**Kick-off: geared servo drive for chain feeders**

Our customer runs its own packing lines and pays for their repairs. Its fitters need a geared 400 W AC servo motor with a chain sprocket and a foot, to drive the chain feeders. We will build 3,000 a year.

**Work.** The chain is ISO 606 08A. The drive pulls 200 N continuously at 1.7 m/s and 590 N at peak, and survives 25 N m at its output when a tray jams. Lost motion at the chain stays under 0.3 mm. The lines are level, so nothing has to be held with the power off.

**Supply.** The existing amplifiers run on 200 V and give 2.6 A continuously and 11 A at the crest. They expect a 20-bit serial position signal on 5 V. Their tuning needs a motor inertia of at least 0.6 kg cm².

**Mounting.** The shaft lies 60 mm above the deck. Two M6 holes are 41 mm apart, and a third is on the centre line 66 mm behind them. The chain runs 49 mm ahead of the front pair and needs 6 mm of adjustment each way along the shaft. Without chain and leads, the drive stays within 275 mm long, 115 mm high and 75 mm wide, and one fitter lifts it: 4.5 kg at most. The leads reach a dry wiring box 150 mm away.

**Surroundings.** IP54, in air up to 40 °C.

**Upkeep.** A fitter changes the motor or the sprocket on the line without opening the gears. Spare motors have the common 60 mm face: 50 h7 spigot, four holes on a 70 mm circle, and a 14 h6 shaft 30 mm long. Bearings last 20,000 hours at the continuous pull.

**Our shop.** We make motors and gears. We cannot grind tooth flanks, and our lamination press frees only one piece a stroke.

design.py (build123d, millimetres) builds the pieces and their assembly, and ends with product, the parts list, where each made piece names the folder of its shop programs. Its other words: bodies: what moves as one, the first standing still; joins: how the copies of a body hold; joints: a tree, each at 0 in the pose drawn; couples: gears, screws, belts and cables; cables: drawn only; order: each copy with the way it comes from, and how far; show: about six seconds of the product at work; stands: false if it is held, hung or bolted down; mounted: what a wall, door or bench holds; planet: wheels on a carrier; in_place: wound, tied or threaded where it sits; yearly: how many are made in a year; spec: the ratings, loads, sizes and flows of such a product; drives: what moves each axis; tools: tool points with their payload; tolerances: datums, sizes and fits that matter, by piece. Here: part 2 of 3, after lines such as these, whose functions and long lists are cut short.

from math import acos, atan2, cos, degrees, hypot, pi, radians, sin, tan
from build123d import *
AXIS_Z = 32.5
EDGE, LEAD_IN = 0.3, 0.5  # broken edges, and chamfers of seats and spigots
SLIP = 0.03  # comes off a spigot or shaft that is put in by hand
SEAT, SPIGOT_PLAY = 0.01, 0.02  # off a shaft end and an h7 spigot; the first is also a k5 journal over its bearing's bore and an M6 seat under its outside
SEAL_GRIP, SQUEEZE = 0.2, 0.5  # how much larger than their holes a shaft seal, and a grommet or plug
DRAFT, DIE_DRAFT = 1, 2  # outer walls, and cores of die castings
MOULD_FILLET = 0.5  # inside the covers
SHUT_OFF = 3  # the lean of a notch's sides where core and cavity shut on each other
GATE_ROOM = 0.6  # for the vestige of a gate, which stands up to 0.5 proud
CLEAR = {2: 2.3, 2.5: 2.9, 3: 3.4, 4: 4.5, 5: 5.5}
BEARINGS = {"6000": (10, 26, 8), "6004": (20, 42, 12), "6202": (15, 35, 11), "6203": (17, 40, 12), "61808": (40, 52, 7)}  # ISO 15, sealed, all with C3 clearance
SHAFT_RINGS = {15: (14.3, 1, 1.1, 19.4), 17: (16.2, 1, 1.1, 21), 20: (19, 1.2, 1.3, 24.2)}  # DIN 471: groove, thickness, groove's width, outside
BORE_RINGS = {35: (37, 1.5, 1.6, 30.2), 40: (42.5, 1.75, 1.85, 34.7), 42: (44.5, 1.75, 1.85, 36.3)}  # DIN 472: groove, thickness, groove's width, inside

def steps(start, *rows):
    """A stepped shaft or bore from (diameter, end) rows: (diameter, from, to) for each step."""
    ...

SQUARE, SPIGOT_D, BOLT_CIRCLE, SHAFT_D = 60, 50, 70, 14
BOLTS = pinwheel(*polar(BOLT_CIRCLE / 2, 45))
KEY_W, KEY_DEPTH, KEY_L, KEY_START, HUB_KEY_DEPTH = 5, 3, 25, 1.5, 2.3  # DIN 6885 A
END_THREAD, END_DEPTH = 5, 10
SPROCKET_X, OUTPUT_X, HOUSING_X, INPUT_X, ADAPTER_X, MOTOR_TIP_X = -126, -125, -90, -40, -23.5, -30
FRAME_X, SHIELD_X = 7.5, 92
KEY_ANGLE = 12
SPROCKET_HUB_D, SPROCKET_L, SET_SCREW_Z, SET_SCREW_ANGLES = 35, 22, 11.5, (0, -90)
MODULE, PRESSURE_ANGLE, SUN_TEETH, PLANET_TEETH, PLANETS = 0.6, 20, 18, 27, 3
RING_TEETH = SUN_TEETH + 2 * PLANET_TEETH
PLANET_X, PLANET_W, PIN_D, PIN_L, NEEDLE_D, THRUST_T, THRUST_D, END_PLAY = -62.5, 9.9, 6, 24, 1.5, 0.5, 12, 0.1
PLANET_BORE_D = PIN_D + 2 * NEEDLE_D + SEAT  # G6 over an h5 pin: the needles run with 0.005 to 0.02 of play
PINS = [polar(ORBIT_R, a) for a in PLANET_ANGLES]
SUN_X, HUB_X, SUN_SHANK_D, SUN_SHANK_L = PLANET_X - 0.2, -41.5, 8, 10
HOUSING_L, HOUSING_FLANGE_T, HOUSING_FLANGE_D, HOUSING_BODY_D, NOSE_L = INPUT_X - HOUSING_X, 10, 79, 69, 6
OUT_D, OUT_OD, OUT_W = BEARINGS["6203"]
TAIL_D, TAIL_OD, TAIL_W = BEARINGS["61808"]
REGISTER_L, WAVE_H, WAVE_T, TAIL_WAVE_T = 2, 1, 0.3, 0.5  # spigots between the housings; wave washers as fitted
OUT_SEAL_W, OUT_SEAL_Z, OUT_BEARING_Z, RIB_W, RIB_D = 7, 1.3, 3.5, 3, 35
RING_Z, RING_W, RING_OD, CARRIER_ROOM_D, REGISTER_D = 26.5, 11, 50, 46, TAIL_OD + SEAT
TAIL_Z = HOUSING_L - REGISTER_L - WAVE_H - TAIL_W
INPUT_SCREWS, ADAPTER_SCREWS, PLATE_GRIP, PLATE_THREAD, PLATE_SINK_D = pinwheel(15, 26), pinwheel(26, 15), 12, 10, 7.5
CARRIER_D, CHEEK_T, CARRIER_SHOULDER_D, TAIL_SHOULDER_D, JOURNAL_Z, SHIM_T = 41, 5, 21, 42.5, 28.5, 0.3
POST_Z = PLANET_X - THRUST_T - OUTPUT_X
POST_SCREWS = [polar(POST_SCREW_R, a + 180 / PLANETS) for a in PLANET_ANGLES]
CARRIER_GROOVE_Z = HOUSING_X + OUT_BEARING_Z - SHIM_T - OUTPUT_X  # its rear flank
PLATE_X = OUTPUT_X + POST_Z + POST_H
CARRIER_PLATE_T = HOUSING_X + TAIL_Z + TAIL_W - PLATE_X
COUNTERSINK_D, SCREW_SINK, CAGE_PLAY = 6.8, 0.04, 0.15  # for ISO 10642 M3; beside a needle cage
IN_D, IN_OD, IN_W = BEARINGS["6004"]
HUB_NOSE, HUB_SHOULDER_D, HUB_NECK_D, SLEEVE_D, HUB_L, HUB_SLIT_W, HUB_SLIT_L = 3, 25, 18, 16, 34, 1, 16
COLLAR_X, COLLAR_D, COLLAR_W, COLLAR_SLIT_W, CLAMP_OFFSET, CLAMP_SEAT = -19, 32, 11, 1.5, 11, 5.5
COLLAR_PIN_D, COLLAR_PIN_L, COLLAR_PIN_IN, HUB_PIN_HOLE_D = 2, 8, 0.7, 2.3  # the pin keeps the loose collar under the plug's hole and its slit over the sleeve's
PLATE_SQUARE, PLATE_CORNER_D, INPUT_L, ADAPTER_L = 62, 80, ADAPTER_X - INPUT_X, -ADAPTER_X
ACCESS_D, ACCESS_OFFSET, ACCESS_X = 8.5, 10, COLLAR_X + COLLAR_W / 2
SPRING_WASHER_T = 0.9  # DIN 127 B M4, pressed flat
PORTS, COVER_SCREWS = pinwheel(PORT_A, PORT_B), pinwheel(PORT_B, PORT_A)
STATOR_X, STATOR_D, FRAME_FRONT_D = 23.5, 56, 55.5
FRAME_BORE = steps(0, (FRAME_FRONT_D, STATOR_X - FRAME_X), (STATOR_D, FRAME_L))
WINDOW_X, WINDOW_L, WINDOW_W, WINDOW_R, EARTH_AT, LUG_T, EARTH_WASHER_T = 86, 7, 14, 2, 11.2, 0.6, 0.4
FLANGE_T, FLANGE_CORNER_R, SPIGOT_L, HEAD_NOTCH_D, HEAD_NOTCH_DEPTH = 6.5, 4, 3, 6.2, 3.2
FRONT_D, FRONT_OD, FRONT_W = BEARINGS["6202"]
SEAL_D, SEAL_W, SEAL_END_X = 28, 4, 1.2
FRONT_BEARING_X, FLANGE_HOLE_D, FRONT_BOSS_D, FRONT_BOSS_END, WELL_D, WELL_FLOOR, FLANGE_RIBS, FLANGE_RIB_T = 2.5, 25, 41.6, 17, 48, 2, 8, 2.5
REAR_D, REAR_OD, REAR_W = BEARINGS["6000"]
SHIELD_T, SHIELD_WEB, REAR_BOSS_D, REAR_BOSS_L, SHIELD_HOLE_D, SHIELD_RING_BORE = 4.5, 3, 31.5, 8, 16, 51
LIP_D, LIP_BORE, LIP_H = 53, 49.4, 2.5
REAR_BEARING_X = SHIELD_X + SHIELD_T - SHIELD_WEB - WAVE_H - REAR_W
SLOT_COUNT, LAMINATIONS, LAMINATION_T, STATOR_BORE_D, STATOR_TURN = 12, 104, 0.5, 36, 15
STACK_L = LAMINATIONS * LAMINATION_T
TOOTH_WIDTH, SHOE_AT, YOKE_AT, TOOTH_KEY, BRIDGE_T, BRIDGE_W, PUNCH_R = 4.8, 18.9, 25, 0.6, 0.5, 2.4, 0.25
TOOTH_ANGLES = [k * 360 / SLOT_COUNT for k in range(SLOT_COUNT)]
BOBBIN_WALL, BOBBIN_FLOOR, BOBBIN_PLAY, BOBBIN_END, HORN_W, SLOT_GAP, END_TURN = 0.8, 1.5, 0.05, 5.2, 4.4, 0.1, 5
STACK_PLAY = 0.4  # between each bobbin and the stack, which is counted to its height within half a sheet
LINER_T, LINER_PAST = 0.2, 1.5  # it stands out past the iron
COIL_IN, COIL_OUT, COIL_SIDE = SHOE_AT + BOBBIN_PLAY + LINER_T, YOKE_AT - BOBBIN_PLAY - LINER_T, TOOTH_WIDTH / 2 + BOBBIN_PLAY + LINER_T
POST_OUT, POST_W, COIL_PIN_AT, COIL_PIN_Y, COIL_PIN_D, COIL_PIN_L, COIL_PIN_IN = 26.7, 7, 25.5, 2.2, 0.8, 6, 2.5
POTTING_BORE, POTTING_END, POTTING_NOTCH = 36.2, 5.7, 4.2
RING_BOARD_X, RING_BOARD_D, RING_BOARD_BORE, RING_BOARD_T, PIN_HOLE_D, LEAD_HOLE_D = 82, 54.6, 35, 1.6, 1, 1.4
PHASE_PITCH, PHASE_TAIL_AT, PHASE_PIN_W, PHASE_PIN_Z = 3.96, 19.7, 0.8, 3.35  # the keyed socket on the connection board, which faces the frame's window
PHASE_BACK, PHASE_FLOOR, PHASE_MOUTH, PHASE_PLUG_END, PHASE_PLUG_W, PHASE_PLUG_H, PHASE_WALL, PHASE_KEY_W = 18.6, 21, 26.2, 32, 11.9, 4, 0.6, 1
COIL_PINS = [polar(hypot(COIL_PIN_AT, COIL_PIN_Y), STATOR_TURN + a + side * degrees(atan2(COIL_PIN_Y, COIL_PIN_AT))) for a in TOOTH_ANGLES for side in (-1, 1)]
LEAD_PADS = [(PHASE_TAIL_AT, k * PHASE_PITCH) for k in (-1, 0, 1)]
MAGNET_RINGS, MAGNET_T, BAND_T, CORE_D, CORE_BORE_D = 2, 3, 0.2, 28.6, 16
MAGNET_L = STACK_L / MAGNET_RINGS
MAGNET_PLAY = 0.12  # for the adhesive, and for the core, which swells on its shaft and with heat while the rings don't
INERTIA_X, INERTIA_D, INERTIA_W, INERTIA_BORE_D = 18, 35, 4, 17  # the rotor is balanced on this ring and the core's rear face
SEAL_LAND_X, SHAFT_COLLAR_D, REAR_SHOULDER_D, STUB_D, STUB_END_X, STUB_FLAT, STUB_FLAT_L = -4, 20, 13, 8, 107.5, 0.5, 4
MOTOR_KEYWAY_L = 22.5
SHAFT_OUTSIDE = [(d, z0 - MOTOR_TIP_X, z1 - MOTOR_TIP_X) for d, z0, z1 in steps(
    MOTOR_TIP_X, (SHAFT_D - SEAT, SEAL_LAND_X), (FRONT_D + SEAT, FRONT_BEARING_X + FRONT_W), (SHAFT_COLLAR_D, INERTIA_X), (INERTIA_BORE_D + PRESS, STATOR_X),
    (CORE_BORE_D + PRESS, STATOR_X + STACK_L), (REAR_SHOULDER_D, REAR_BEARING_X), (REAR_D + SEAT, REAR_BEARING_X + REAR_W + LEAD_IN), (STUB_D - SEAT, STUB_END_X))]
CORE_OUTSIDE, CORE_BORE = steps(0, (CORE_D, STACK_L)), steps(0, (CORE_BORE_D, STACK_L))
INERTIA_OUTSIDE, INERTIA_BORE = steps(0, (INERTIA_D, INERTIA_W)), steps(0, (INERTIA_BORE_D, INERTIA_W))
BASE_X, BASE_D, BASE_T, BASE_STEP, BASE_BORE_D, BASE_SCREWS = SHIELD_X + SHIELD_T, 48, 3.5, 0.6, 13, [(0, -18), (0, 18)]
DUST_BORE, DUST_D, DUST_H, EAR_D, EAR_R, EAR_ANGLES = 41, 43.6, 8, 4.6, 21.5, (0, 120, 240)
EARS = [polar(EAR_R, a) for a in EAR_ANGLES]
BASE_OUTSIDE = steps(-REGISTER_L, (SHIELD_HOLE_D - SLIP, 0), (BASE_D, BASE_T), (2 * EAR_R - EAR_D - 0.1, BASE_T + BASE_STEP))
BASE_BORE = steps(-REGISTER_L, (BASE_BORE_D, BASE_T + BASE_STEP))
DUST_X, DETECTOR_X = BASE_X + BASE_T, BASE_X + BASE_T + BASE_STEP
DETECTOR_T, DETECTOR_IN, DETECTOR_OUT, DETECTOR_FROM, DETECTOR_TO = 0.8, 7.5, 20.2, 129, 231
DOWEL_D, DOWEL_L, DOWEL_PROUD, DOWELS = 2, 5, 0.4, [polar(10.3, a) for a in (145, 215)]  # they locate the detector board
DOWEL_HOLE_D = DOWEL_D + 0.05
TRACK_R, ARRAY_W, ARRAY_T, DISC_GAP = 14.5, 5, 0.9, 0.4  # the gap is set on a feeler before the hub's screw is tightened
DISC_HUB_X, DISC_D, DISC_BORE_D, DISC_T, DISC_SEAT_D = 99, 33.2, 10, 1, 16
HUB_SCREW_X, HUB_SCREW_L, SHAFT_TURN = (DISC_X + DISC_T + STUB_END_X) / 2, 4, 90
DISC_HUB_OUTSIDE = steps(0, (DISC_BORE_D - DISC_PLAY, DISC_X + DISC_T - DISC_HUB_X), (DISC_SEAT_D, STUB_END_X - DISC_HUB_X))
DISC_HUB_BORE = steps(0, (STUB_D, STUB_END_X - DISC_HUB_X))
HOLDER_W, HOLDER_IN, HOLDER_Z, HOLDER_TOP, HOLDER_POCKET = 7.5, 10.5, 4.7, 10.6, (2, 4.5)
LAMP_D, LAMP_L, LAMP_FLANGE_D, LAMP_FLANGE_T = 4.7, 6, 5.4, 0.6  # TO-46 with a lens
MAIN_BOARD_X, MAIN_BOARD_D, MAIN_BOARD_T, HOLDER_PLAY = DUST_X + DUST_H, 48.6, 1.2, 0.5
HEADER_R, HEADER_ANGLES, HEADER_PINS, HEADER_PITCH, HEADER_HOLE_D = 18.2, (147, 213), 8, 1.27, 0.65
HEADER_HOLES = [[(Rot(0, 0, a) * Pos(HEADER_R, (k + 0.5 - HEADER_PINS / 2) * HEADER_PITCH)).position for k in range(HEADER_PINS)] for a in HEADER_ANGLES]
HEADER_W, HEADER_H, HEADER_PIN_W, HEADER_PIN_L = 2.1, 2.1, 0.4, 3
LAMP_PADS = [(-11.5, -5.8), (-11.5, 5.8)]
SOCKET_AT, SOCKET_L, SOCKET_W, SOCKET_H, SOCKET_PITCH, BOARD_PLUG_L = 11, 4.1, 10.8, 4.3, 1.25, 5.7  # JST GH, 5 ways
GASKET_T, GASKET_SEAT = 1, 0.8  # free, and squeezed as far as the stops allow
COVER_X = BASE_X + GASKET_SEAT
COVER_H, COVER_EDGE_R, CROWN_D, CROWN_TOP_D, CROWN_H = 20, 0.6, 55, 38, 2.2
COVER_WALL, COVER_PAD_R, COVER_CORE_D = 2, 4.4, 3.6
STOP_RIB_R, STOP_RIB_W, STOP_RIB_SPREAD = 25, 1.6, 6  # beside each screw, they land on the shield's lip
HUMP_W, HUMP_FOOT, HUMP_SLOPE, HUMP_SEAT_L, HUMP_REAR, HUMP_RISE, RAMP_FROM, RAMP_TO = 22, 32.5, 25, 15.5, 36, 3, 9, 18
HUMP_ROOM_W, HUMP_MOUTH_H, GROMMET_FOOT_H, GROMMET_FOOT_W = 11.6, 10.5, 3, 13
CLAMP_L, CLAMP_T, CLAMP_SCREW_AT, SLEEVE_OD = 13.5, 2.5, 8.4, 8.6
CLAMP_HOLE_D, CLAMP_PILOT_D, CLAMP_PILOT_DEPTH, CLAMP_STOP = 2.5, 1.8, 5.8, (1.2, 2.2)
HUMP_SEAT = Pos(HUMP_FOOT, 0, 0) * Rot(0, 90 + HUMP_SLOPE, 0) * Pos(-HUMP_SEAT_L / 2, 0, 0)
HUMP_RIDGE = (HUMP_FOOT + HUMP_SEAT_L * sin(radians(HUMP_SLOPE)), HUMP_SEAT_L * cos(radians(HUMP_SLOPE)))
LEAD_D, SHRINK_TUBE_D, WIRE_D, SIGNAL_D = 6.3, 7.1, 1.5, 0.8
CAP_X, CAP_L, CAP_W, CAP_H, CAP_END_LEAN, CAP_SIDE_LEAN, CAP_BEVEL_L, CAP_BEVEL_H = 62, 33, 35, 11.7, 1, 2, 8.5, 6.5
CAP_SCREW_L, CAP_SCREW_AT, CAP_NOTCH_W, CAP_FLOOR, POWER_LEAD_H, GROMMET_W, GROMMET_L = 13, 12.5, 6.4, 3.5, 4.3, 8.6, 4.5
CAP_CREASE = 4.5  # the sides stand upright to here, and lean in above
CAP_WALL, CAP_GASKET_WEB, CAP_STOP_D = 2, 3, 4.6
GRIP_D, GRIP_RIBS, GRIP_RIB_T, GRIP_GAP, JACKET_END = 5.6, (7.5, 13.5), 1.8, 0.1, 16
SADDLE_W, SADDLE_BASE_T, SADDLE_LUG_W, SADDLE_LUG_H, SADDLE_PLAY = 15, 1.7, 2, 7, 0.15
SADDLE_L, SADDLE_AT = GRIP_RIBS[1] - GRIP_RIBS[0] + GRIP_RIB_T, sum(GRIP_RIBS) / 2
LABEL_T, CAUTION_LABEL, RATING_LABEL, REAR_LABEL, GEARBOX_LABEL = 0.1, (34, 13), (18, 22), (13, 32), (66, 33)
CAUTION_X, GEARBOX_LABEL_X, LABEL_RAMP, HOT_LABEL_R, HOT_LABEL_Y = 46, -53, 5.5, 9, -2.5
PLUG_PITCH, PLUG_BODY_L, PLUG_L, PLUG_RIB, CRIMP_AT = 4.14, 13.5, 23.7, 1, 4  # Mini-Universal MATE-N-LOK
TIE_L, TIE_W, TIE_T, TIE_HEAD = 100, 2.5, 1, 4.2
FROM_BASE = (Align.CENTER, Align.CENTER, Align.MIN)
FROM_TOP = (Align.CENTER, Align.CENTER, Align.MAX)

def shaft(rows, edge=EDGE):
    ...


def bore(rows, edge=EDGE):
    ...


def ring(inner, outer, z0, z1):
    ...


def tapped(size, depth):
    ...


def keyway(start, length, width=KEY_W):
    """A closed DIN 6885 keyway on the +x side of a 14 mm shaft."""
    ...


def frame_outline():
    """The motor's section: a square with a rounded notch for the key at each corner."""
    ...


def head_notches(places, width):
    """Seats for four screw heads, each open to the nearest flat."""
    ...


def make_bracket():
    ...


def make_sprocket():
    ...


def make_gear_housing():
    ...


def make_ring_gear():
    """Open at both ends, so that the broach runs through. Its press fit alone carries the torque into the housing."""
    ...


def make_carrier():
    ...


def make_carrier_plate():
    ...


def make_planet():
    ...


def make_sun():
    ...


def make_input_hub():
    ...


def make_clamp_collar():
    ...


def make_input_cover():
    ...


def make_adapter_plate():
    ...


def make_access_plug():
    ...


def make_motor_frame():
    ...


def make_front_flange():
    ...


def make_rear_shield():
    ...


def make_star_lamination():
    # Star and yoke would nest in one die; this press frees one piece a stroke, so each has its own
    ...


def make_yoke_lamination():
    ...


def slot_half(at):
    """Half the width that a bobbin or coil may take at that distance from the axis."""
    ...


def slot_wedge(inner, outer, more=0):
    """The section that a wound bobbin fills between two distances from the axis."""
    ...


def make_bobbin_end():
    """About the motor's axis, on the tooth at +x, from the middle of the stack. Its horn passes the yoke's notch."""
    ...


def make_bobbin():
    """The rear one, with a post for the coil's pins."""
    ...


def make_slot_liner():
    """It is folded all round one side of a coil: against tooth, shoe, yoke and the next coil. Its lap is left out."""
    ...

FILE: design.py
def make_coil():
    # The winding as one body, with its two tails wrapped round the bobbin's pins
    inner, outer, wire = COIL_IN, COIL_OUT, 0.6
    top = STACK_L / 2 + BOBBIN_END
    with BuildPart() as coil:
        for at in (inner, outer):
            with BuildSketch(Plane.YZ.offset(at)):
                RectangleRounded(2 * slot_half(at), STACK_L + 2 * END_TURN, 3)
        loft()
        with BuildSketch(Plane.YZ.offset(inner)):
            RectangleRounded(2 * COIL_SIDE, STACK_L + 2 * (STACK_PLAY + BOBBIN_FLOOR), EDGE)
        extrude(amount=outer - inner, mode=Mode.SUBTRACT)
        for side in (-1, 1):
            with Locations((outer - 2 * wire, side * COIL_PIN_Y, top + wire)):
                Box(wire, wire, 2, align=FROM_TOP)
                Box(COIL_PIN_AT - outer + 2 * wire, wire, wire, align=(Align.MIN, Align.CENTER, Align.MAX))
            with Locations((COIL_PIN_AT, side * COIL_PIN_Y, top)):
                Cylinder(COIL_PIN_D / 2 + wire, 2 * wire, align=FROM_BASE)
                Cylinder(COIL_PIN_D / 2 + 0.02, 2 * wire, align=FROM_BASE, mode=Mode.SUBTRACT)
    return coil.part


def make_potting():
    """The resin, cast under vacuum round both ends of the winding and through the slots, from the middle of the stack. It locks the stator in the warm frame; the pins stand free."""
    half = STACK_L / 2
    with BuildPart() as potting:
        for z, (bore_d, _, _) in zip((-half - POTTING_END, half), FRAME_BORE):
            revolve(ring(POTTING_BORE, bore_d - 2 * SLIP, z, z + POTTING_END), Axis.Z)
        with PolarLocations(STATOR_BORE_D / 2 + BRIDGE_T + BRIDGE_W / 2, SLOT_COUNT, 180 / SLOT_COUNT):
            Cylinder(BRIDGE_W / 2 - SLIP, STACK_L)
            Box(YOKE_AT - SHOE_AT, SLOT_GAP, STACK_L, align=(Align.MIN, Align.CENTER, Align.CENTER))
        with BuildSketch():
            with PolarLocations(0, SLOT_COUNT):
                add(slot_wedge(SHOE_AT, YOKE_AT, LINER_T + 0.02))
        extrude(amount=half + LINER_PAST, both=True, mode=Mode.SUBTRACT)
        for z in (-half - BOBBIN_END, half):
            with BuildSketch(Plane.XY.offset(z)):
                with PolarLocations(0, SLOT_COUNT):
                    add(slot_wedge(COIL_IN - BOBBIN_WALL, COIL_OUT + BOBBIN_WALL, 0.02))
            extrude(amount=BOBBIN_END, mode=Mode.SUBTRACT)
        with PolarLocations(POST_OUT, SLOT_COUNT), Locations((0, 0, half)):
            Box(POTTING_NOTCH, POST_W, POTTING_END, align=(Align.MAX, Align.CENTER, Align.MIN), mode=Mode.SUBTRACT)
    return potting.part


def make_connection_board():
    with BuildPart() as board:
        with BuildSketch():
            Circle(RING_BOARD_D / 2)
            Circle(RING_BOARD_BORE / 2, mode=Mode.SUBTRACT)
            with Locations(*COIL_PINS):
                Circle(PIN_HOLE_D / 2, mode=Mode.SUBTRACT)
            with Locations(*LEAD_PADS):
                Circle(LEAD_HOLE_D / 2, mode=Mode.SUBTRACT)
        extrude(amount=RING_BOARD_T)
    return board.part


# Rotor

def make_motor_shaft():
    groove_d, _, groove_w, _ = SHAFT_RINGS[FRONT_D]
    groove_z = FRONT_BEARING_X - MOTOR_TIP_X
    with BuildPart() as motor_shaft:
        revolve(shaft(SHAFT_OUTSIDE, LEAD_IN), Axis.Z)
        revolve(ring(groove_d, SHAFT_COLLAR_D, groove_z - groove_w, groove_z), Axis.Z, mode=Mode.SUBTRACT)
        extrude(keyway(KEY_START, MOTOR_KEYWAY_L), KEY_DEPTH, dir=(1, 0, 0), mode=Mode.SUBTRACT)
        with Locations(Rot(180, 0, 0)):
            tapped(END_THREAD, END_DEPTH)
        with Locations((STUB_D / 2 - STUB_FLAT, 0, STUB_END_X - MOTOR_TIP_X)):
            Box(STUB_D, STUB_D, STUB_FLAT_L, align=(Align.MIN, Align.CENTER, Align.MAX), mode=Mode.SUBTRACT)
    return motor_shaft.part


def make_rotor_core():
    with BuildPart() as core:
        revolve(shaft(CORE_OUTSIDE, LEAD_IN), Axis.Z)
        revolve(bore(CORE_BORE, EDGE), Axis.Z, mode=Mode.SUBTRACT)
    return core.part


def make_inertia_ring():
    with BuildPart() as inertia:
        revolve(shaft(INERTIA_OUTSIDE, LEAD_IN), Axis.Z)
        revolve(bore(INERTIA_BORE, LEAD_IN), Axis.Z, mode=Mode.SUBTRACT)
    return inertia.part


def make_magnet():
    with BuildPart() as magnet:
        revolve(ring(CORE_D + MAGNET_PLAY, CORE_D + 2 * MAGNET_T, 0, MAGNET_L), Axis.Z)
    return magnet.part


# Encoder

def make_encoder_housing():
    with BuildPart() as housing:
        revolve(shaft(BASE_OUTSIDE), Axis.Z)
        revolve(bore(BASE_BORE), Axis.Z, mode=Mode.SUBTRACT)
        with Locations(*[(x, y, BASE_T) for x, y in BASE_SCREWS]):
            CounterBoreHole(CLEAR[2.5] / 2, 5 / 2, LEAD_IN)
        with Locations(*EARS):
            Hole(2 / 2)
        with Locations(*DOWELS):
            Hole(DOWEL_D / 2)
    return housing.part


def make_encoder_hub():
    with BuildPart() as hub:
        revolve(shaft(DISC_HUB_OUTSIDE), Axis.Z)
        revolve(bore(DISC_HUB_BORE), Axis.Z, mode=Mode.SUBTRACT)
        with Locations(Pos(0, 0, HUB_SCREW_X - DISC_HUB_X) * Rot(0, 90, 0)):
            Cylinder(2.5 / 2, DISC_SEAT_D, align=FROM_BASE, mode=Mode.SUBTRACT)
    return hub.part


def make_dust_ring():
    with BuildPart() as dust_ring:
        with BuildSketch():
            Circle(DUST_D / 2)
            with Locations(*EARS):
                Circle(EAR_D / 2)
        extrude(amount=DUST_H, taper=DRAFT)
        with BuildSketch(Plane.XY.offset(HOLDER_Z)):
            Circle(DUST_BORE / 2)
            with Locations(*EARS):
                Circle(EAR_D / 2, mode=Mode.SUBTRACT)
        extrude(amount=HOLDER_Z, both=True, taper=-DRAFT, mode=Mode.SUBTRACT)
        with BuildSketch(Plane.XY.offset(HOLDER_Z)):
            with Locations((-HOLDER_IN, 0)):
                RectangleRounded(DUST_BORE / 2 + 1 - HOLDER_IN, HOLDER_W, 1, align=(Align.MAX, Align.CENTER))
        extrude(amount=HOLDER_TOP - HOLDER_Z, taper=DRAFT)
        with BuildSketch(Plane.XY.offset(HOLDER_TOP)):
            with Locations((-(TRACK_R + LAMP_D / 2 + DUST_BORE / 2 + 1) / 2, 0)):
                RectangleRounded(*HOLDER_POCKET, 0.5)
        extrude(amount=HOLDER_Z + 1.4 - HOLDER_TOP, taper=DRAFT, mode=Mode.SUBTRACT)
        with Locations((-TRACK_R, 0)):
            Hole((LAMP_D + 0.1) / 2)
        with Locations(*EARS):
            Hole(CLEAR[2] / 2)
    return dust_ring.part


def make_encoder_board():
    with BuildPart() as board:
        with BuildSketch():
            Circle(MAIN_BOARD_D / 2)
            with Locations((HOLDER_PLAY - HOLDER_IN, 0)):
                RectangleRounded(MAIN_BOARD_D, HOLDER_W + 2 * HOLDER_PLAY, 1, align=(Align.MAX, Align.CENTER), mode=Mode.SUBTRACT)
            with Locations(*EARS):
                Circle(2.2 / 2, mode=Mode.SUBTRACT)
            with Locations(*HEADER_HOLES[0], *HEADER_HOLES[1], *LAMP_PADS):
                Circle(HEADER_HOLE_D / 2, mode=Mode.SUBTRACT)
        extrude(amount=MAIN_BOARD_T)
    return board.part


def make_detector_board():
    with BuildPart() as board:
        with BuildSketch():
            with BuildLine():
                inner = CenterArc((0, 0), DETECTOR_IN, DETECTOR_FROM, DETECTOR_TO - DETECTOR_FROM)
                outer = CenterArc((0, 0), DETECTOR_OUT, DETECTOR_FROM, DETECTOR_TO - DETECTOR_FROM)
                Line(inner @ 0, outer @ 0)
                Line(inner @ 1, outer @ 1)
            make_face()
            with Locations(*DOWELS):
                Circle(DOWEL_HOLE_D / 2, mode=Mode.SUBTRACT)
        extrude(amount=DETECTOR_T)
    return board.part


# Covers, gaskets and lead exits

def drafted_prism(corners, width):
    """An outline in x and z, as wide as given at z = 0 and narrower above."""
    with BuildPart() as prism:
        with BuildSketch(Plane.XZ):
            Polygon(*corners, align=None)
        extrude(amount=width, both=True)
        with BuildSketch():
            Rectangle(2 * SQUARE, width)
        extrude(amount=2 * COVER_H, taper=DRAFT, mode=Mode.INTERSECT)
    return prism.part


def cover_core():
    """The room in the cover, with the holes and notches that open to its rim."""
    ceiling, roof = COVER_H - COVER_WALL, COVER_H + HUMP_RISE - COVER_WALL
    with BuildPart() as room:
        with BuildSketch():
            Circle(SQUARE / 2 - COVER_WALL)
            with Locations(*PORTS):
                Circle(COVER_PAD_R, mode=Mode.SUBTRACT)
        extrude(amount=ceiling, taper=DRAFT)
        fillet(room.edges().group_by(Axis.Z)[-1], MOULD_FILLET)
        with Locations((0, 0, ceiling)):
            Cone(CROWN_D / 2 - COVER_WALL, CROWN_TOP_D / 2, CROWN_H, align=FROM_BASE)
        with BuildSketch():
            with Locations((RAMP_TO - COVER_WALL, 0)):
                RectangleRounded(SQUARE / 2 - RAMP_TO - LEAD_IN, HUMP_W - 2 * COVER_WALL, 3, align=(Align.MIN, Align.CENTER))
        extrude(amount=roof, taper=DRAFT)
        fillet(room.edges().group_by(Axis.Z)[-1], MOULD_FILLET)
        add(drafted_prism([(RAMP_TO, 0), (HUMP_RIDGE[0], 0), (HUMP_RIDGE[0], HUMP_MOUTH_H), (HUMP_REAR, HUMP_MOUTH_H), (HUMP_REAR - EDGE, ceiling), (HUMP_REAR - 1.5, roof), (RAMP_TO, roof)], HUMP_ROOM_W))
        with BuildSketch(Plane.XY.offset(LIP_H - GASKET_SEAT)):
            with Locations(*[Rot(0, 0, degrees(atan2(y, x)) + side * STOP_RIB_SPREAD) * Pos(STOP_RIB_R, 0) for x, y in COVER_SCREWS for side in (-1, 1)]):
                Rectangle(2 * COVER_WALL, STOP_RIB_W, align=(Align.MIN, Align.CENTER))
        extrude(amount=COVER_H, taper=-DRAFT / 2, mode=Mode.SUBTRACT)
        extrude(head_notches(PORTS, HEAD_NOTCH_D), HEAD_NOTCH_DEPTH, taper=SHUT_OFF)
        with Locations(*PORTS):
            Cone(COVER_CORE_D / 2, COVER_CORE_D / 2 - 0.2, ceiling - 1, align=FROM_BASE)
        with Locations(*COVER_SCREWS):
            Cone(CLEAR[2.5] / 2 + 0.15, CLEAR[2.5] / 2 - 0.05, COVER_H, align=FROM_BASE)
    return room.part


def cover_blank():
    """The encoder cover as it leaves the mould."""
    peak = COVER_H + HUMP_RISE
    with BuildPart() as cover:
        extrude(frame_outline(), COVER_H, taper=DRAFT)
        fillet(cover.edges().group_by(Axis.Z)[-1], COVER_EDGE_R)
        with Locations((0, 0, COVER_H)):
            Cone(CROWN_D / 2, CROWN_TOP_D / 2, CROWN_H, align=FROM_BASE)
        add(drafted_prism([(RAMP_FROM, 0), (HUMP_FOOT, 0), HUMP_RIDGE, (HUMP_REAR, peak), (RAMP_TO, peak), (RAMP_FROM, COVER_H + CROWN_H - 0.1)], HUMP_W + LEAD_IN))
        add(cover_core(), mode=Mode.SUBTRACT)
    return cover.part


def make_encoder_cover():
    with BuildPart() as cover:
        add(cover_blank())
        with Locations(*[HUMP_SEAT * Pos(0, side * CLAMP_SCREW_AT) for side in (-1, 1)]):
            Cylinder(CLAMP_PILOT_D / 2, CLAMP_PILOT_DEPTH, align=FROM_TOP, mode=Mode.SUBTRACT)
    return cover.part


def make_cover_gasket():
    with BuildPart() as gasket:
        with BuildSketch():
            add(frame_outline())
            Circle(LIP_D / 2 + 0.1, mode=Mode.SUBTRACT)
            add(head_notches(PORTS, HEAD_NOTCH_D), mode=Mode.SUBTRACT)
            with Locations(*COVER_SCREWS):
                Circle(CLEAR[2.5] / 2, mode=Mode.SUBTRACT)
        extrude(amount=GASKET_T)
    return gasket.part


def make_lead_clamp():
    with BuildPart() as clamp:
        with BuildSketch():
            RectangleRounded(CLAMP_L, HUMP_W, 1.5)
            Circle(SLEEVE_OD / 2, mode=Mode.SUBTRACT)
            with Locations((0, -CLAMP_SCREW_AT), (0, CLAMP_SCREW_AT)):
                Circle(CLAMP_HOLE_D / 2, mode=Mode.SUBTRACT)
        extrude(amount=CLAMP_T, taper=DRAFT)
        with PolarLocations(HUMP_W / 2, 2, 90):
            Box(*CLAMP_STOP, GASKET_SEAT, align=(Align.MAX, Align.CENTER, Align.MAX))
    return clamp.part

def make_encoder_grommet():
    """A pad that seals the hump's mouth, with a foot that closes the cover's rim and a sleeve that the clamp closes on the lead."""
    toe, slope = SQUARE / 2 - COVER_WALL, tan(radians(HUMP_SLOPE))
    foot = drafted_prism([(toe, 0), (HUMP_FOOT + GASKET_T / 2, 0), (HUMP_FOOT + GASKET_T / 2 + GROMMET_FOOT_H * slope, GROMMET_FOOT_H), (toe, GROMMET_FOOT_H)], GROMMET_FOOT_W)
    with BuildPart() as grommet:
        with BuildSketch():
            RectangleRounded(CLAMP_L, HUMP_W, 1.5)
            add(head_notches([(0, -CLAMP_SCREW_AT), (0, CLAMP_SCREW_AT)], CLAMP_HOLE_D), mode=Mode.SUBTRACT)
        extrude(amount=GASKET_T)
        add(HUMP_SEAT.inverse() * foot)
        Cylinder((SLEEVE_OD + SQUEEZE) / 2, GASKET_T + CLAMP_T, align=FROM_BASE)
        Hole(LEAD_D / 2)
    return grommet.part


def cap_shell(inset):
    """The cap's outer form, or with an inset its room; x runs from its front, z up from the frame."""
    with BuildPart() as shell:
        for heights in ((0, CAP_CREASE), (CAP_CREASE, CAP_H - inset)):
            for z in heights:
                side = max(z * tan(radians(DRAFT)), CAP_SIDE_LEAN * (z - CAP_CREASE) / (CAP_H - CAP_CREASE))
                with BuildSketch(Plane.XY.offset(z)):
                    with Locations((CAP_L / 2, 0)):
                        RectangleRounded(CAP_L - 2 * (inset + CAP_END_LEAN * z / CAP_H), CAP_W - 2 * (inset + side), 1)
            loft()
        bevel = Vector(CAP_BEVEL_H, 0, CAP_BEVEL_L).normalized()
        split(bisect_by=Plane(Vector(CAP_L, 0, CAP_H - CAP_BEVEL_H) - bevel * inset, z_dir=bevel), keep=Keep.BOTTOM)
    return shell.part


def cap_notches(width):
    with BuildSketch() as sketch:
        with Locations(*[(CAP_SCREW_L, side * (CAP_SCREW_AT + CAP_W / 4)) for side in (-1, 1)]):
            SlotCenterToCenter(CAP_W / 2, width, rotation=90)
    return sketch.sketch


def lead_arch(width):
    with BuildSketch(Plane.YZ) as sketch:
        with Locations((0, POWER_LEAD_H)):
            Circle(width / 2)
        Polygon((-width / 2 - 0.1, 0), (width / 2 + 0.1, 0), (width / 2, POWER_LEAD_H), (-width / 2, POWER_LEAD_H), align=None)
        Rectangle(CAP_W, CAP_H, align=(Align.CENTER, Align.MAX), mode=Mode.SUBTRACT)
    return sketch.sketch


def grip_ribs(start, end, taper):
    """Two ribs across the lead between two heights, notched for its squeezed jacket."""
    with BuildPart() as ribs:
        with BuildSketch(Plane.XY.offset(start)):
            with Locations(*[(x, 0) for x in GRIP_RIBS]):
                Rectangle(GRIP_RIB_T, SADDLE_W)
        extrude(amount=end - start, taper=taper)
        with Locations((SADDLE_AT, 0, POWER_LEAD_H)):
            Cylinder(GRIP_D / 2, 2 * SADDLE_L, rotation=(0, 90, 0), mode=Mode.SUBTRACT)
    return ribs.part


def make_cord_saddle():
    """It lies on the frame. Its lugs stand between the cap's ribs, so that a pull on the lead goes to the cap's screws."""
    with BuildPart() as saddle:
        with BuildSketch(Plane.XY.offset(-GASKET_SEAT)):
            with Locations((SADDLE_AT, 0)):
                Rectangle(SADDLE_L, SADDLE_W)
        extrude(amount=SADDLE_BASE_T, taper=DRAFT)
        add(grip_ribs(-GASKET_SEAT, POWER_LEAD_H - GRIP_GAP, DRAFT))
        for length, top in ((SADDLE_L, POWER_LEAD_H - GRIP_GAP), (SADDLE_L - 2 * (GRIP_RIB_T + SADDLE_PLAY), SADDLE_LUG_H)):
            with BuildSketch(Plane.XY.offset(-GASKET_SEAT)):
                with Locations((SADDLE_AT, 0)), GridLocations(0, SADDLE_W - SADDLE_LUG_W, 1, 2):
                    Rectangle(length, SADDLE_LUG_W)
            extrude(amount=GASKET_SEAT + top, taper=DRAFT)
    return saddle.part


def cap_room():
    with BuildPart() as room:
        add(cap_shell(CAP_WALL))
        extrude(cap_notches(CAP_NOTCH_W + CAP_WALL), CAP_H, taper=-DIE_DRAFT, mode=Mode.SUBTRACT)
        fillet(room.edges().group_by(Axis.Z)[-1], MOULD_FILLET)
        add(grip_ribs(POWER_LEAD_H, CAP_H, -DRAFT), mode=Mode.SUBTRACT)
    return room.part


def make_lead_cap():
    with BuildPart() as cap:
        add(cap_shell(0))
        add(cap_room(), mode=Mode.SUBTRACT)
        extrude(cap_notches(CAP_NOTCH_W - LEAD_IN).moved(Pos(0, 0, CAP_FLOOR)), CAP_H, taper=-DIE_DRAFT, mode=Mode.SUBTRACT)
        with Locations(*[(CAP_SCREW_L, side * CAP_SCREW_AT) for side in (-1, 1)]):
            Cylinder(CAP_STOP_D / 2, GASKET_SEAT, align=FROM_TOP)
            Hole(CLEAR[2.5] / 2)
        extrude(lead_arch(GROMMET_W), GROMMET_L, dir=(1, 0, 0), mode=Mode.SUBTRACT)
    return cap.part


def make_cap_gasket():
    with BuildPart() as gasket:
        with BuildSketch():
            with Locations((CAP_L / 2, 0)):
                RectangleRounded(CAP_L, CAP_W, 1)
            with Locations((WINDOW_X - CAP_X, 0)):
                RectangleRounded(2 * (CAP_X + CAP_L - WINDOW_X - CAP_GASKET_WEB), CAP_W - 2 * CAP_GASKET_WEB, 2, mode=Mode.SUBTRACT)
            with Locations(*[(CAP_SCREW_L, side * CAP_SCREW_AT) for side in (-1, 1)]):
                Circle((CAP_STOP_D + SQUEEZE) / 2, mode=Mode.SUBTRACT)
            with Locations((SADDLE_AT, 0)):
                RectangleRounded(SADDLE_L + 2 * EDGE, SADDLE_W + 2 * GATE_ROOM, LEAD_IN, mode=Mode.SUBTRACT)
        extrude(amount=GASKET_T)
    return gasket.part


def make_power_grommet():
    """Fills the cap's arch; its collar lies behind the wall and keeps it there. It only seals: the saddle holds the lead."""
    with BuildPart() as grommet:
        extrude(lead_arch(GROMMET_W + SQUEEZE), GROMMET_L, dir=(1, 0, 0))
        extrude(lead_arch(GROMMET_W + CAP_WALL).moved(Pos(GROMMET_L, 0, 0)), CAP_WALL - LEAD_IN, dir=(-1, 0, 0))
        with Locations(Pos(0, 0, POWER_LEAD_H) * Rot(0, 90, 0)):
            Hole(LEAD_D / 2)
    return grommet.part


# Bought parts

def make_tube(inner, outer, length):
    with BuildPart() as tube:
        revolve(ring(inner, outer, 0, length), Axis.Z)
    return tube.part


def make_bearing(name, outer):
    # The outer ring with its shields and the path of the balls, or the inner ring with its raceway
    d, od, width = BEARINGS[name]
    split_d, ball_r = d + 0.32 * (od - d), 0.07 * (od - d)
    with BuildPart() as race:
        revolve(ring(split_d + 0.5, od, 0, width) if outer else ring(d, split_d, 0, width), Axis.Z)
        chamfer(race.edges().filter_by(GeomType.CIRCLE).group_by(SortBy.RADIUS)[-1 if outer else 0], EDGE)
        if outer:
            for z in (0, width - EDGE):
                revolve(ring(split_d, od - 3 * ball_r, z, z + EDGE), Axis.Z, mode=Mode.SUBTRACT)
        with Locations((0, 0, width / 2)):
            Torus(split_d / 2 + ball_r - EDGE, ball_r - (0.02 if outer else 0), mode=Mode.ADD if outer else Mode.SUBTRACT)
    return race.part


def make_circlip(size):
    """DIN 471 or 472, as it sits in its groove."""
    groove_d, thickness, _, free_d = SHAFT_RINGS.get(size) or BORE_RINGS[size]
    with BuildPart() as clip:
        with BuildSketch():
            Circle(max(groove_d, free_d) / 2)
            Circle(min(groove_d, free_d) / 2, mode=Mode.SUBTRACT)
            Rectangle(size, size / 8, align=(Align.MIN, Align.CENTER), mode=Mode.SUBTRACT)
            with Locations(*[((groove_d + free_d) / 4 * cos(0.17), side * (size / 16 + 1.2)) for side in (-1, 1)]):
                Circle(0.6, mode=Mode.SUBTRACT)
        extrude(amount=thickness)
    return clip.part


def make_shaft_seal(d, od, width):
    # Its lip is toward +z, drawn as it lies stretched on the shaft
    od += SEAL_GRIP
    with BuildPart() as seal:
        with BuildSketch(Plane.XZ):
            Polygon((d / 2 + 0.8, 0), (od / 2 - EDGE, 0), (od / 2, EDGE), (od / 2, width), (od / 2 - 1.5, width), (od / 2 - 1.5, 1.5), (d / 2 + 2, 1.5),
                    (d / 2 + 2, width - 0.5), (d / 2 + 0.6, width - 0.5), (d / 2, width - 1.1), (d / 2, width - 1.6), (d / 2 + 0.8, 1), align=None)
        revolve(axis=Axis.Z)
    return seal.part


def make_wave_washer(inner, bearing_od, thickness):
    radius, rise = bearing_od / 2, WAVE_H - thickness
    with BuildPart() as washer:
        with BuildSketch(Plane.XZ):
            with BuildLine():
                wave = [(radius * (k / 6 - 1), rise * (1 + cos(k * pi / 3)) / 2) for k in range(13)]
                Spline(*wave, tangents=((1, 0), (1, 0)))
                Spline(*[(x, z + thickness) for x, z in wave], tangents=((1, 0), (1, 0)))
                for x, z in (wave[0], wave[-1]):
                    Line((x, z), (x, z + thickness))
            make_face()
        extrude(amount=radius, both=True)
        revolve(ring(inner, bearing_od - 0.4, -WAVE_H, 2 * WAVE_H), Axis.Z, mode=Mode.INTERSECT)
    return washer.part


def make_screw(size, length, head="cap"):
    """ISO 4762 (cap), 7045 (pan), 10642 (countersunk) or 4026 (set), or a pan-head tapping screw."""
    head_d, head_h, key = {("cap", 2.5): (4.5, 2.5, 2), ("cap", 3): (5.5, 3, 2.5), ("cap", 4): (7, 4, 3), ("cap", 5): (8.5, 5, 4), ("countersunk", 3): (6.72, 0, 2), ("set", 2.5): (2.5, 0, 1.3), ("set", 5): (5, 0, 2.5),
                           ("pan", 2): (4, 1.6, 0), ("pan", 2.2): (4.2, 1.8, 0), ("pan", 2.5): (5, 2.1, 0), ("pan", 3): (5.6, 2.4, 0)}[head, size]
    with BuildPart() as screw:
        Cylinder(size / 2, length, align=FROM_TOP)
        chamfer(screw.edges().sort_by(Axis.Z)[0], 0.12 * size)
        if head == "countersunk":
            Cone(size / 2, head_d / 2, (head_d - size) / 2, align=FROM_TOP)
        elif head_h:
            Cylinder(head_d / 2, head_h, align=FROM_BASE)
            fillet(screw.edges().sort_by(Axis.Z)[-1], head_h * (0.1 if key else 0.55))
        with BuildSketch(Plane.XY.offset(head_h)):
            if key:
                RegularPolygon(key / 2, 6, major_radius=False)
            else:
                Rectangle(0.55 * head_d, 0.13 * head_d)
                Rectangle(0.13 * head_d, 0.55 * head_d)
        extrude(amount=-(0.55 * head_h or 0.6 * size), mode=Mode.SUBTRACT)
    return screw.part


def make_pin(d, length):
    with BuildPart() as pin:
        revolve(shaft(steps(0, (d, length)), d / 10), Axis.Z)
    return pin.part


def make_key():
    with BuildPart() as key:
        extrude(keyway(KEY_START, KEY_L), KEY_W, dir=(1, 0, 0))
    return key.part


def make_lamp():
    with BuildPart() as lamp:
        Cylinder(LAMP_D / 2, LAMP_L, align=FROM_BASE)
        fillet(lamp.edges().sort_by(Axis.Z)[-1], 2)
        Cylinder(LAMP_FLANGE_D / 2, LAMP_FLANGE_T, align=FROM_BASE)
        with Locations((0, -1.27), (0, 1.27)):
            Cylinder(0.45 / 2, 3, align=FROM_TOP)
    return lamp.part


def make_opto_array():
    with BuildPart() as array:
        Box(ARRAY_W, ARRAY_W, ARRAY_T, align=FROM_BASE)
    return array.part


def make_board_header():
    with BuildPart() as header:
        Box(HEADER_W, HEADER_PINS * HEADER_PITCH, HEADER_H, align=FROM_BASE)
        with GridLocations(0, HEADER_PITCH, 1, HEADER_PINS):
            Box(HEADER_PIN_W, HEADER_PIN_W, HEADER_H + HEADER_PIN_L, align=FROM_BASE)
    return header.part


def make_header_socket():
    """From its mouth, where a funnel leads each pin in, with tails through the encoder board."""
    height = MAIN_BOARD_X - DETECTOR_X - DETECTOR_T - HEADER_H
    with BuildPart() as socket:
        Box(HEADER_W, HEADER_PINS * HEADER_PITCH, height, align=FROM_BASE)
        with GridLocations(0, HEADER_PITCH, 1, HEADER_PINS):
            Cylinder(0.25, height + MAIN_BOARD_T + 0.6, align=FROM_BASE)
            Box(HEADER_PIN_W, HEADER_PIN_W, HEADER_PIN_L + LEAD_IN, align=FROM_BASE, mode=Mode.SUBTRACT)
            Cone(HEADER_PITCH / 2 - 0.05, HEADER_PIN_W / 2 - 0.05, LEAD_IN, align=FROM_BASE, mode=Mode.SUBTRACT)
    return socket.part


def make_board_socket():
    with BuildPart() as socket:
        Box(SOCKET_L, SOCKET_W, SOCKET_H, align=FROM_BASE)
        with Locations((0.5, 0, SOCKET_H / 2)):
            Box(SOCKET_L - 1, SOCKET_W - 3, SOCKET_H - 1.4, mode=Mode.SUBTRACT)
    return socket.part


def make_board_plug():
    with BuildPart() as plug:
        with Locations((1 - SOCKET_L / 2, 0, SOCKET_H / 2)):
            Box(BOARD_PLUG_L, SOCKET_W - 3, SOCKET_H - 1.4, align=(Align.MIN, Align.CENTER, Align.CENTER))
    return plug.part


def phase_plug_section():
    """Across the plug, with the groove that keys it."""
    with BuildSketch(Plane.YZ.offset(PHASE_FLOOR)) as sketch:
        with Locations((0, PHASE_PIN_Z)):
            Rectangle(PHASE_PLUG_W, PHASE_PLUG_H)
        with Locations((PHASE_PITCH / 2, PHASE_PIN_Z + PHASE_PLUG_H / 2)):
            Rectangle(PHASE_KEY_W, 2 * PHASE_KEY_W, mode=Mode.SUBTRACT)
    return sketch.sketch


def make_phase_socket():
    """About the motor's axis, on the connection board; its shroud stands clear of the coils' pins."""
    with BuildPart() as socket:
        with Locations((PHASE_BACK, 0, PHASE_PIN_Z)):
            Box(PHASE_MOUTH - PHASE_BACK, PHASE_PLUG_W + 2 * PHASE_WALL, PHASE_PLUG_H + 2 * PHASE_WALL, align=(Align.MIN, Align.CENTER, Align.CENTER))
        with Locations((PHASE_BACK, 0)):
            Box(PHASE_FLOOR - PHASE_BACK, PHASE_PLUG_W + 2 * PHASE_WALL, PHASE_PIN_Z, align=(Align.MIN, Align.CENTER, Align.MIN))
        extrude(phase_plug_section(), PHASE_MOUTH - PHASE_FLOOR, mode=Mode.SUBTRACT)
        for x, y in LEAD_PADS:
            with Locations((x, y)):
                Box(PHASE_PIN_W, PHASE_PIN_W, RING_BOARD_T + LEAD_IN, align=FROM_TOP)
            with Locations((PHASE_FLOOR, y, PHASE_PIN_Z)):
                Box(PHASE_MOUTH - PHASE_FLOOR - LEAD_IN, PHASE_PIN_W, PHASE_PIN_W, align=(Align.MIN, Align.CENTER, Align.CENTER))
    return socket.part


def make_phase_plug():
    with BuildPart() as plug:
        extrude(phase_plug_section(), PHASE_PLUG_END - PHASE_FLOOR)
        chamfer(plug.faces().sort_by(Axis.X)[0].edges(), 0.2)
        with Locations(*[(PHASE_FLOOR, y, PHASE_PIN_Z) for _, y in LEAD_PADS]):
            Box(PHASE_MOUTH - PHASE_FLOOR, PHASE_PIN_W, PHASE_PIN_W, align=(Align.MIN, Align.CENTER, Align.CENTER), mode=Mode.SUBTRACT)
    return plug.part


def make_earth_lug():
    with BuildPart() as lug:
        with BuildSketch():
            Circle(5.5 / 2)
            Rectangle(2.6, 5.5, align=(Align.CENTER, Align.MAX))
            Circle(3.2 / 2, mode=Mode.SUBTRACT)
        extrude(amount=LUG_T)
        with Locations((0, -5.5, 0)):
            Box(2.6, 2, 2.4, align=(Align.CENTER, Align.MIN, Align.MIN))
    return lug.part


def make_lead_plug(columns):
    """Two rows of contacts along z, the latch on +x between two ribs."""
    depth, width = 2 * PLUG_PITCH + 1.5, columns * PLUG_PITCH + 1.5
    with BuildPart() as plug:
        Box(depth, width, PLUG_BODY_L, align=FROM_BASE)
        Box(depth + 0.8, width + 0.8, 1, align=FROM_BASE)
        with Locations((depth / 2, 0)), GridLocations(0, width - PLUG_RIB, 1, 2):
            Box(PLUG_RIB, PLUG_RIB, PLUG_BODY_L, align=(Align.MIN, Align.CENTER, Align.MIN))
        with GridLocations(PLUG_PITCH, PLUG_PITCH, 2, columns):
            Box(3.2, 3.2, CRIMP_AT, align=FROM_BASE, mode=Mode.SUBTRACT)
        with BuildSketch(Plane.XY.offset(PLUG_BODY_L)):
            with GridLocations(PLUG_PITCH, PLUG_PITCH, 2, columns):
                RectangleRounded(3.6, 3.6, 1)
                Circle(1.1, mode=Mode.SUBTRACT)
        extrude(amount=PLUG_L - PLUG_BODY_L)
        with BuildSketch(Plane.XZ):
            Polygon(*[(depth / 2 + x, z) for x, z in ((0, 11), (2, 11), (2.6, 5), (3.8, 5), (3.3, 19), (2, 21), (1, 18.5), (2, 18.5), (2, 12.5), (0, 12.5))], align=None)
        extrude(amount=1.7, both=True)
    return plug.part


def make_cable_tie(loop_d, lean, swing):
    """Drawn round a bundle on z, its head on +x."""
    with BuildPart() as tie:
        revolve(ring(loop_d, loop_d + 2 * TIE_T, -TIE_W / 2, TIE_W / 2), Axis.Z)
        with Locations(((loop_d + TIE_HEAD) / 2, 0)):
            Box(TIE_HEAD, TIE_HEAD, TIE_HEAD)
        with Locations(Pos((loop_d + TIE_HEAD) / 2, 0) * Rot(0, lean, swing)):
            Box(TIE_L - pi * loop_d, TIE_T, TIE_W, align=(Align.MIN, Align.CENTER, Align.CENTER))
    return tie.part


def make_label(length, width):
    with BuildPart() as label:
        with BuildSketch():
            RectangleRounded(length, width, 0.8)
        extrude(amount=LABEL_T)
    return label.part


def make_hot_label():
    with BuildPart() as label:
        with BuildSketch() as sketch:
            RegularPolygon(HOT_LABEL_R, 3, rotation=-90)
            fillet(sketch.vertices(), 1.2)
        extrude(amount=LABEL_T)
    return label.part


def make_gearbox_label():
    """It steps up from the housing on to the blue plates."""
    (length, width), step, rise = GEARBOX_LABEL, INPUT_X - GEARBOX_LABEL_X, (PLATE_SQUARE - SQUARE) / 2
    underside = [(-length / 2, 0), (step - LABEL_RAMP, 0), (step, rise), (length / 2, rise)]
    with BuildPart() as label:
        with BuildSketch(Plane.XZ):
            Polygon(*underside, *[(x, z + LABEL_T) for x, z in underside[::-1]], align=None)
        extrude(amount=width / 2, both=True)
        fillet(label.edges().filter_by(Axis.Z).filter_by(lambda e: abs(e.center().X) > length / 2 - 1), 2)
    return label.part


# Places

def at(x, turn=0):
    """A piece's place on the axis at station x."""
    return Plane((x, 0, AXIS_Z), x_dir=(0, 1, 0), z_dir=(1, 0, 0)).location * Rot(0, 0, turn)


def aimed(point, x_way, z_way):
    """A place measured from the motor's face and axis."""
    return Plane(Vector(point) + (0, 0, AXIS_Z), x_dir=x_way, z_dir=z_way).location


FLIP, RADIAL = Rot(180, 0, 0), Rot(0, 90, 0)
CAP = Plane((CAP_X, SQUARE / 2 + GASKET_SEAT, AXIS_Z), x_dir=(1, 0, 0), z_dir=(0, 1, 0)).location
CLAMP = at(COVER_X) * HUMP_SEAT
EARTH = at(WINDOW_X) * Pos(SQUARE / 2 + EARTH_WASHER_T, EARTH_AT) * RADIAL * Rot(0, 0, -55)
SOCKET = at(MAIN_BOARD_X + MAIN_BOARD_T) * Pos(SOCKET_AT, 0)
HEADERS = [at(DETECTOR_X + DETECTOR_T, a) * Pos(HEADER_R, 0) for a in HEADER_ANGLES]
RING_BOARD_TOP = at(RING_BOARD_X + RING_BOARD_T)
LAMP = at(DUST_X + HOLDER_TOP + LAMP_FLANGE_T) * Pos(-TRACK_R, 0) * FLIP
POWER_END, POWER_PLUG = aimed((83, 68, 38), (0.9, 0.3, -0.2), (-0.6, -0.1, 0.8)), aimed((78, 70, 62), (0.9, 0.3, -0.2), (-0.1, 0.7, 0.7))
ENCODER_END, ENCODER_PLUG = aimed((85, 91, 65), (0.5, -0.6, 0.6), (0.35, 0.65, 0.65)), aimed((90, 95, 70), (0.5, -0.6, 0.6), (0.6, 0.7, 0.25))
LEAD_TIE, BUNDLE_TIE = aimed((88, 61, 51), (-0.2, 0.9, 0.3), (0.9, 0.05, 0.4)), aimed((83, 62, 44), (-0.6, 0.75, 0.2), (0.65, 0.35, 0.65))
STACK_MIDDLE = STATOR_X + STACK_L / 2
PLANET_PLACES = [at(PLANET_X, KEY_ANGLE) * Pos(x, y) * Rot(0, 0, -KEY_ANGLE * RING_TEETH / PLANET_TEETH) for x, y in PINS]


if __name__ == "__main__":
    star, yoke, bobbin, coil, magnet, planet = make_star_lamination(), make_yoke_lamination(), make_bobbin(), make_coil(), make_magnet(), make_planet()
    coil_pin, planet_pin = make_pin(COIL_PIN_D, COIL_PIN_L), make_pin(PIN_D, PIN_L)
    needles, thrust_washer = make_tube(PIN_D + SLIP, PLANET_BORE_D, PLANET_W - 2 * CAGE_PLAY), make_tube(PIN_D + 0.1, THRUST_D, THRUST_T)
    spring_washer, bobbin_end, liner, dowel = make_tube(4.1, 7.6, SPRING_WASHER_T), make_bobbin_end(), make_slot_liner(), make_pin(DOWEL_D, DOWEL_L)
    header, header_socket = make_board_header(), make_header_socket()
    gearbox_bolt, plate_screw, motor_screw, frame_screw = make_screw(5, 16), make_screw(4, 20), make_screw(4, 16), make_screw(3, 12)
    carrier_screw, base_screw, board_screw = make_screw(3, 16, "countersunk"), make_screw(2.5, 6), make_screw(2, 12, "pan")
    cover_screw, cap_screw, clamp_screw = make_screw(2.5, 25, "pan"), make_screw(2.5, 8, "pan"), make_screw(2.2, 8, "pan")
    rating_label = make_label(*RATING_LABEL)
    assembly = Compound(children=[
        at(HOUSING_X) * make_bracket(),  # Bracket-1
        at(SPROCKET_X, KEY_ANGLE) * make_sprocket(),  # Sprocket-1
        at(OUTPUT_X, KEY_ANGLE) * make_key(),  # Key-1
        at(SPROCKET_X + SET_SCREW_Z, KEY_ANGLE + SET_SCREW_ANGLES[0]) * Pos(SHAFT_D / 2 - KEY_DEPTH + KEY_W + 8, 0) * RADIAL * make_screw(5, 8, "set"),  # Key set screw-1
        at(SPROCKET_X + SET_SCREW_Z, KEY_ANGLE + SET_SCREW_ANGLES[1]) * Pos((SHAFT_D - SEAT) / 2 + 10, 0) * RADIAL * make_screw(5, 10, "set"),  # Shaft set screw-1
        at(HOUSING_X) * make_gear_housing(),  # Gear housing-1
        *[at(HOUSING_X + HOUSING_FLANGE_T) * Pos(x, y) * gearbox_bolt for x, y in BOLTS],  # Gearbox bolt
        at(HOUSING_X + OUT_SEAL_Z - OUT_SEAL_W) * make_shaft_seal(OUT_D, OUT_OD, OUT_SEAL_W),  # Output seal-1
        at(OUTPUT_X + CARRIER_GROOVE_Z - SHAFT_RINGS[OUT_D][1]) * make_circlip(OUT_D),  # Output circlip-1
        at(OUTPUT_X + CARRIER_GROOVE_Z) * make_tube(OUT_D + 0.1, 24, SHIM_T),  # Shim-1
        at(HOUSING_X + OUT_BEARING_Z - BORE_RINGS[OUT_OD][1]) * make_circlip(OUT_OD),  # Housing circlip-1
        at(HOUSING_X + OUT_BEARING_Z) * make_bearing("6203", False),  # Output bearing inner-1
        at(HOUSING_X + OUT_BEARING_Z) * make_bearing("6203", True),  # Output bearing outer-1
        at(HOUSING_X + TAIL_Z) * make_bearing("61808", False),  # Carrier bearing inner-1
        at(HOUSING_X + TAIL_Z) * make_bearing("61808", True),  # Carrier bearing outer-1
        at(HOUSING_X + TAIL_Z + TAIL_W) * make_wave_washer(47, TAIL_OD, TAIL_WAVE_T),  # Carrier wave washer-1
        at(HOUSING_X + RING_Z) * make_ring_gear(),  # Ring gear-1
        at(OUTPUT_X, KEY_ANGLE) * make_carrier(),  # Carrier-1
        at(PLATE_X, KEY_ANGLE) * make_carrier_plate(),  # Carrier plate-1
        *[at(PLATE_X + CARRIER_PLATE_T, KEY_ANGLE) * Pos(x, y, -SCREW_SINK) * carrier_screw for x, y in POST_SCREWS],  # Carrier screw
        *[at(OUTPUT_X + POST_Z - CHEEK_T, KEY_ANGLE) * Pos(x, y) * planet_pin for x, y in PINS],  # Planet pin
        *[place * planet for place in PLANET_PLACES],  # Planet
        *[place * Pos(0, 0, CAGE_PLAY) * needles for place in PLANET_PLACES],  # Needle cage
        *[place * Pos(0, 0, z) * thrust_washer for z in (-THRUST_T, PLANET_W + END_PLAY) for place in PLANET_PLACES],  # Thrust washer
        at(SUN_X) * make_sun(),  # Sun-1
        at(HUB_X) * make_input_hub(),  # Input hub-1
        at(HUB_X + HUB_NOSE - SHAFT_RINGS[IN_D][1]) * make_circlip(IN_D),  # Hub circlip-1
        at(HUB_X + HUB_NOSE) * make_bearing("6004", False),  # Input bearing inner-1
        at(HUB_X + HUB_NOSE) * make_bearing("6004", True),  # Input bearing outer-1
        at(HUB_X + HUB_NOSE + IN_W) * make_circlip(IN_OD),  # Input circlip-1
        at(COLLAR_X) * make_clamp_collar(),  # Clamp collar-1
        at(ACCESS_X) * Pos(CLAMP_SEAT, -CLAMP_OFFSET) * RADIAL * motor_screw,  # Collar screw-1
        at(ACCESS_X) * Pos(0, SLEEVE_D / 2 - COLLAR_PIN_IN) * Rot(-90, 0, 0) * make_tube(COLLAR_PIN_D - 0.8, COLLAR_PIN_D, COLLAR_PIN_L),  # Collar pin-1
        at(INPUT_X) * make_input_cover(),  # Input cover-1
        at(ADAPTER_X) * make_adapter_plate(),  # Adapter plate-1
        *[at(INPUT_X + PLATE_GRIP) * Pos(x, y) * plate_screw for x, y in INPUT_SCREWS],  # Plate screw
        *[at(ADAPTER_X + PLATE_GRIP) * Pos(x, y) * plate_screw for x, y in ADAPTER_SCREWS],  # Plate screw
        at(ACCESS_X) * Pos(PLATE_SQUARE / 2, -ACCESS_OFFSET) * RADIAL * make_access_plug(),  # Access plug-1
        *[at(FLANGE_T) * Pos(x, y) * spring_washer for x, y in BOLTS],  # Spring washer
        *[at(FLANGE_T + SPRING_WASHER_T) * Pos(x, y) * motor_screw for x, y in BOLTS],  # Motor screw
        at(0) * make_front_flange(),  # Front flange-1
        at(SEAL_END_X - SEAL_W) * make_shaft_seal(FRONT_D, SEAL_D, SEAL_W),  # Motor seal-1
        at(FRONT_BEARING_X - SHAFT_RINGS[FRONT_D][1]) * make_circlip(FRONT_D),  # Shaft circlip-1
        at(FRONT_BEARING_X) * make_bearing("6202", False),  # Front bearing inner-1
        at(FRONT_BEARING_X) * make_bearing("6202", True),  # Front bearing outer-1
        at(FRONT_BEARING_X + FRONT_W) * make_circlip(FRONT_OD),  # Flange circlip-1
        at(FRAME_X) * make_motor_frame(),  # Motor frame-1
        *[at(HEAD_NOTCH_DEPTH) * Pos(x, y) * FLIP * frame_screw for x, y in PORTS],  # Frame screw
        *[at(SHIELD_X + SHIELD_T) * Pos(x, y) * frame_screw for x, y in PORTS],  # Frame screw
        *[at(STATOR_X + k * LAMINATION_T, STATOR_TURN) * star for k in range(LAMINATIONS)],  # Star lamination
        *[at(STATOR_X + k * LAMINATION_T, STATOR_TURN) * yoke for k in range(LAMINATIONS)],  # Yoke lamination
        *[at(STACK_MIDDLE, STATOR_TURN + a) * bobbin for a in TOOTH_ANGLES],  # Bobbin
        *[at(STACK_MIDDLE, STATOR_TURN + a) * FLIP * bobbin_end for a in TOOTH_ANGLES],  # Bobbin end
        *[at(STACK_MIDDLE, STATOR_TURN + a) * coil for a in TOOTH_ANGLES],  # Coil

        *[at(STACK_MIDDLE, STATOR_TURN + a) * Rot(turn, 0, 0) * liner for a in TOOTH_ANGLES for turn in (0, 180)],  # Slot liner
        *[at(STATOR_X + STACK_L + BOBBIN_END - COIL_PIN_IN) * Pos(x, y) * coil_pin for x, y in COIL_PINS],  # Coil pin
        at(STACK_MIDDLE, STATOR_TURN) * make_potting(),  # Stator potting-1
        at(RING_BOARD_X) * make_connection_board(),  # Connection board-1
        RING_BOARD_TOP * make_phase_socket(),  # Phase socket-1
        RING_BOARD_TOP * make_phase_plug(),  # Phase plug-1
        at(MOTOR_TIP_X, SHAFT_TURN) * make_motor_shaft(),  # Motor shaft-1
        at(INERTIA_X) * make_inertia_ring(),  # Inertia ring-1
        at(STATOR_X) * make_rotor_core(),  # Rotor core-1
        *[at(STATOR_X + k * MAGNET_L) * magnet for k in range(MAGNET_RINGS)],  # Magnet
        at(STATOR_X) * make_tube(CORE_D + 2 * MAGNET_T, CORE_D + 2 * (MAGNET_T + BAND_T), STACK_L),  # Magnet band-1
        at(REAR_BEARING_X) * make_bearing("6000", False),  # Rear bearing inner-1
        at(REAR_BEARING_X) * make_bearing("6000", True),  # Rear bearing outer-1
        at(REAR_BEARING_X + REAR_W) * make_wave_washer(20, REAR_OD, WAVE_T),  # Wave washer-1
        at(SHIELD_X) * make_rear_shield(),  # Rear shield-1
        at(BASE_X) * make_encoder_housing(),  # Encoder housing-1
        *[at(BASE_X + BASE_T - LEAD_IN) * Pos(x, y) * base_screw for x, y in BASE_SCREWS],  # Encoder housing screw
        at(DETECTOR_X) * make_detector_board(),  # Detector board-1
        *[at(DETECTOR_X + DETECTOR_T + DOWEL_PROUD - DOWEL_L) * Pos(x, y) * dowel for x, y in DOWELS],  # Detector dowel
        at(DETECTOR_X + DETECTOR_T) * Pos(-TRACK_R, 0) * make_opto_array(),  # Opto array-1
        *[place * header for place in HEADERS],  # Board header
        *[place * Pos(0, 0, HEADER_H) * header_socket for place in HEADERS],  # Header socket
        at(DISC_HUB_X, SHAFT_TURN) * make_encoder_hub(),  # Encoder hub-1
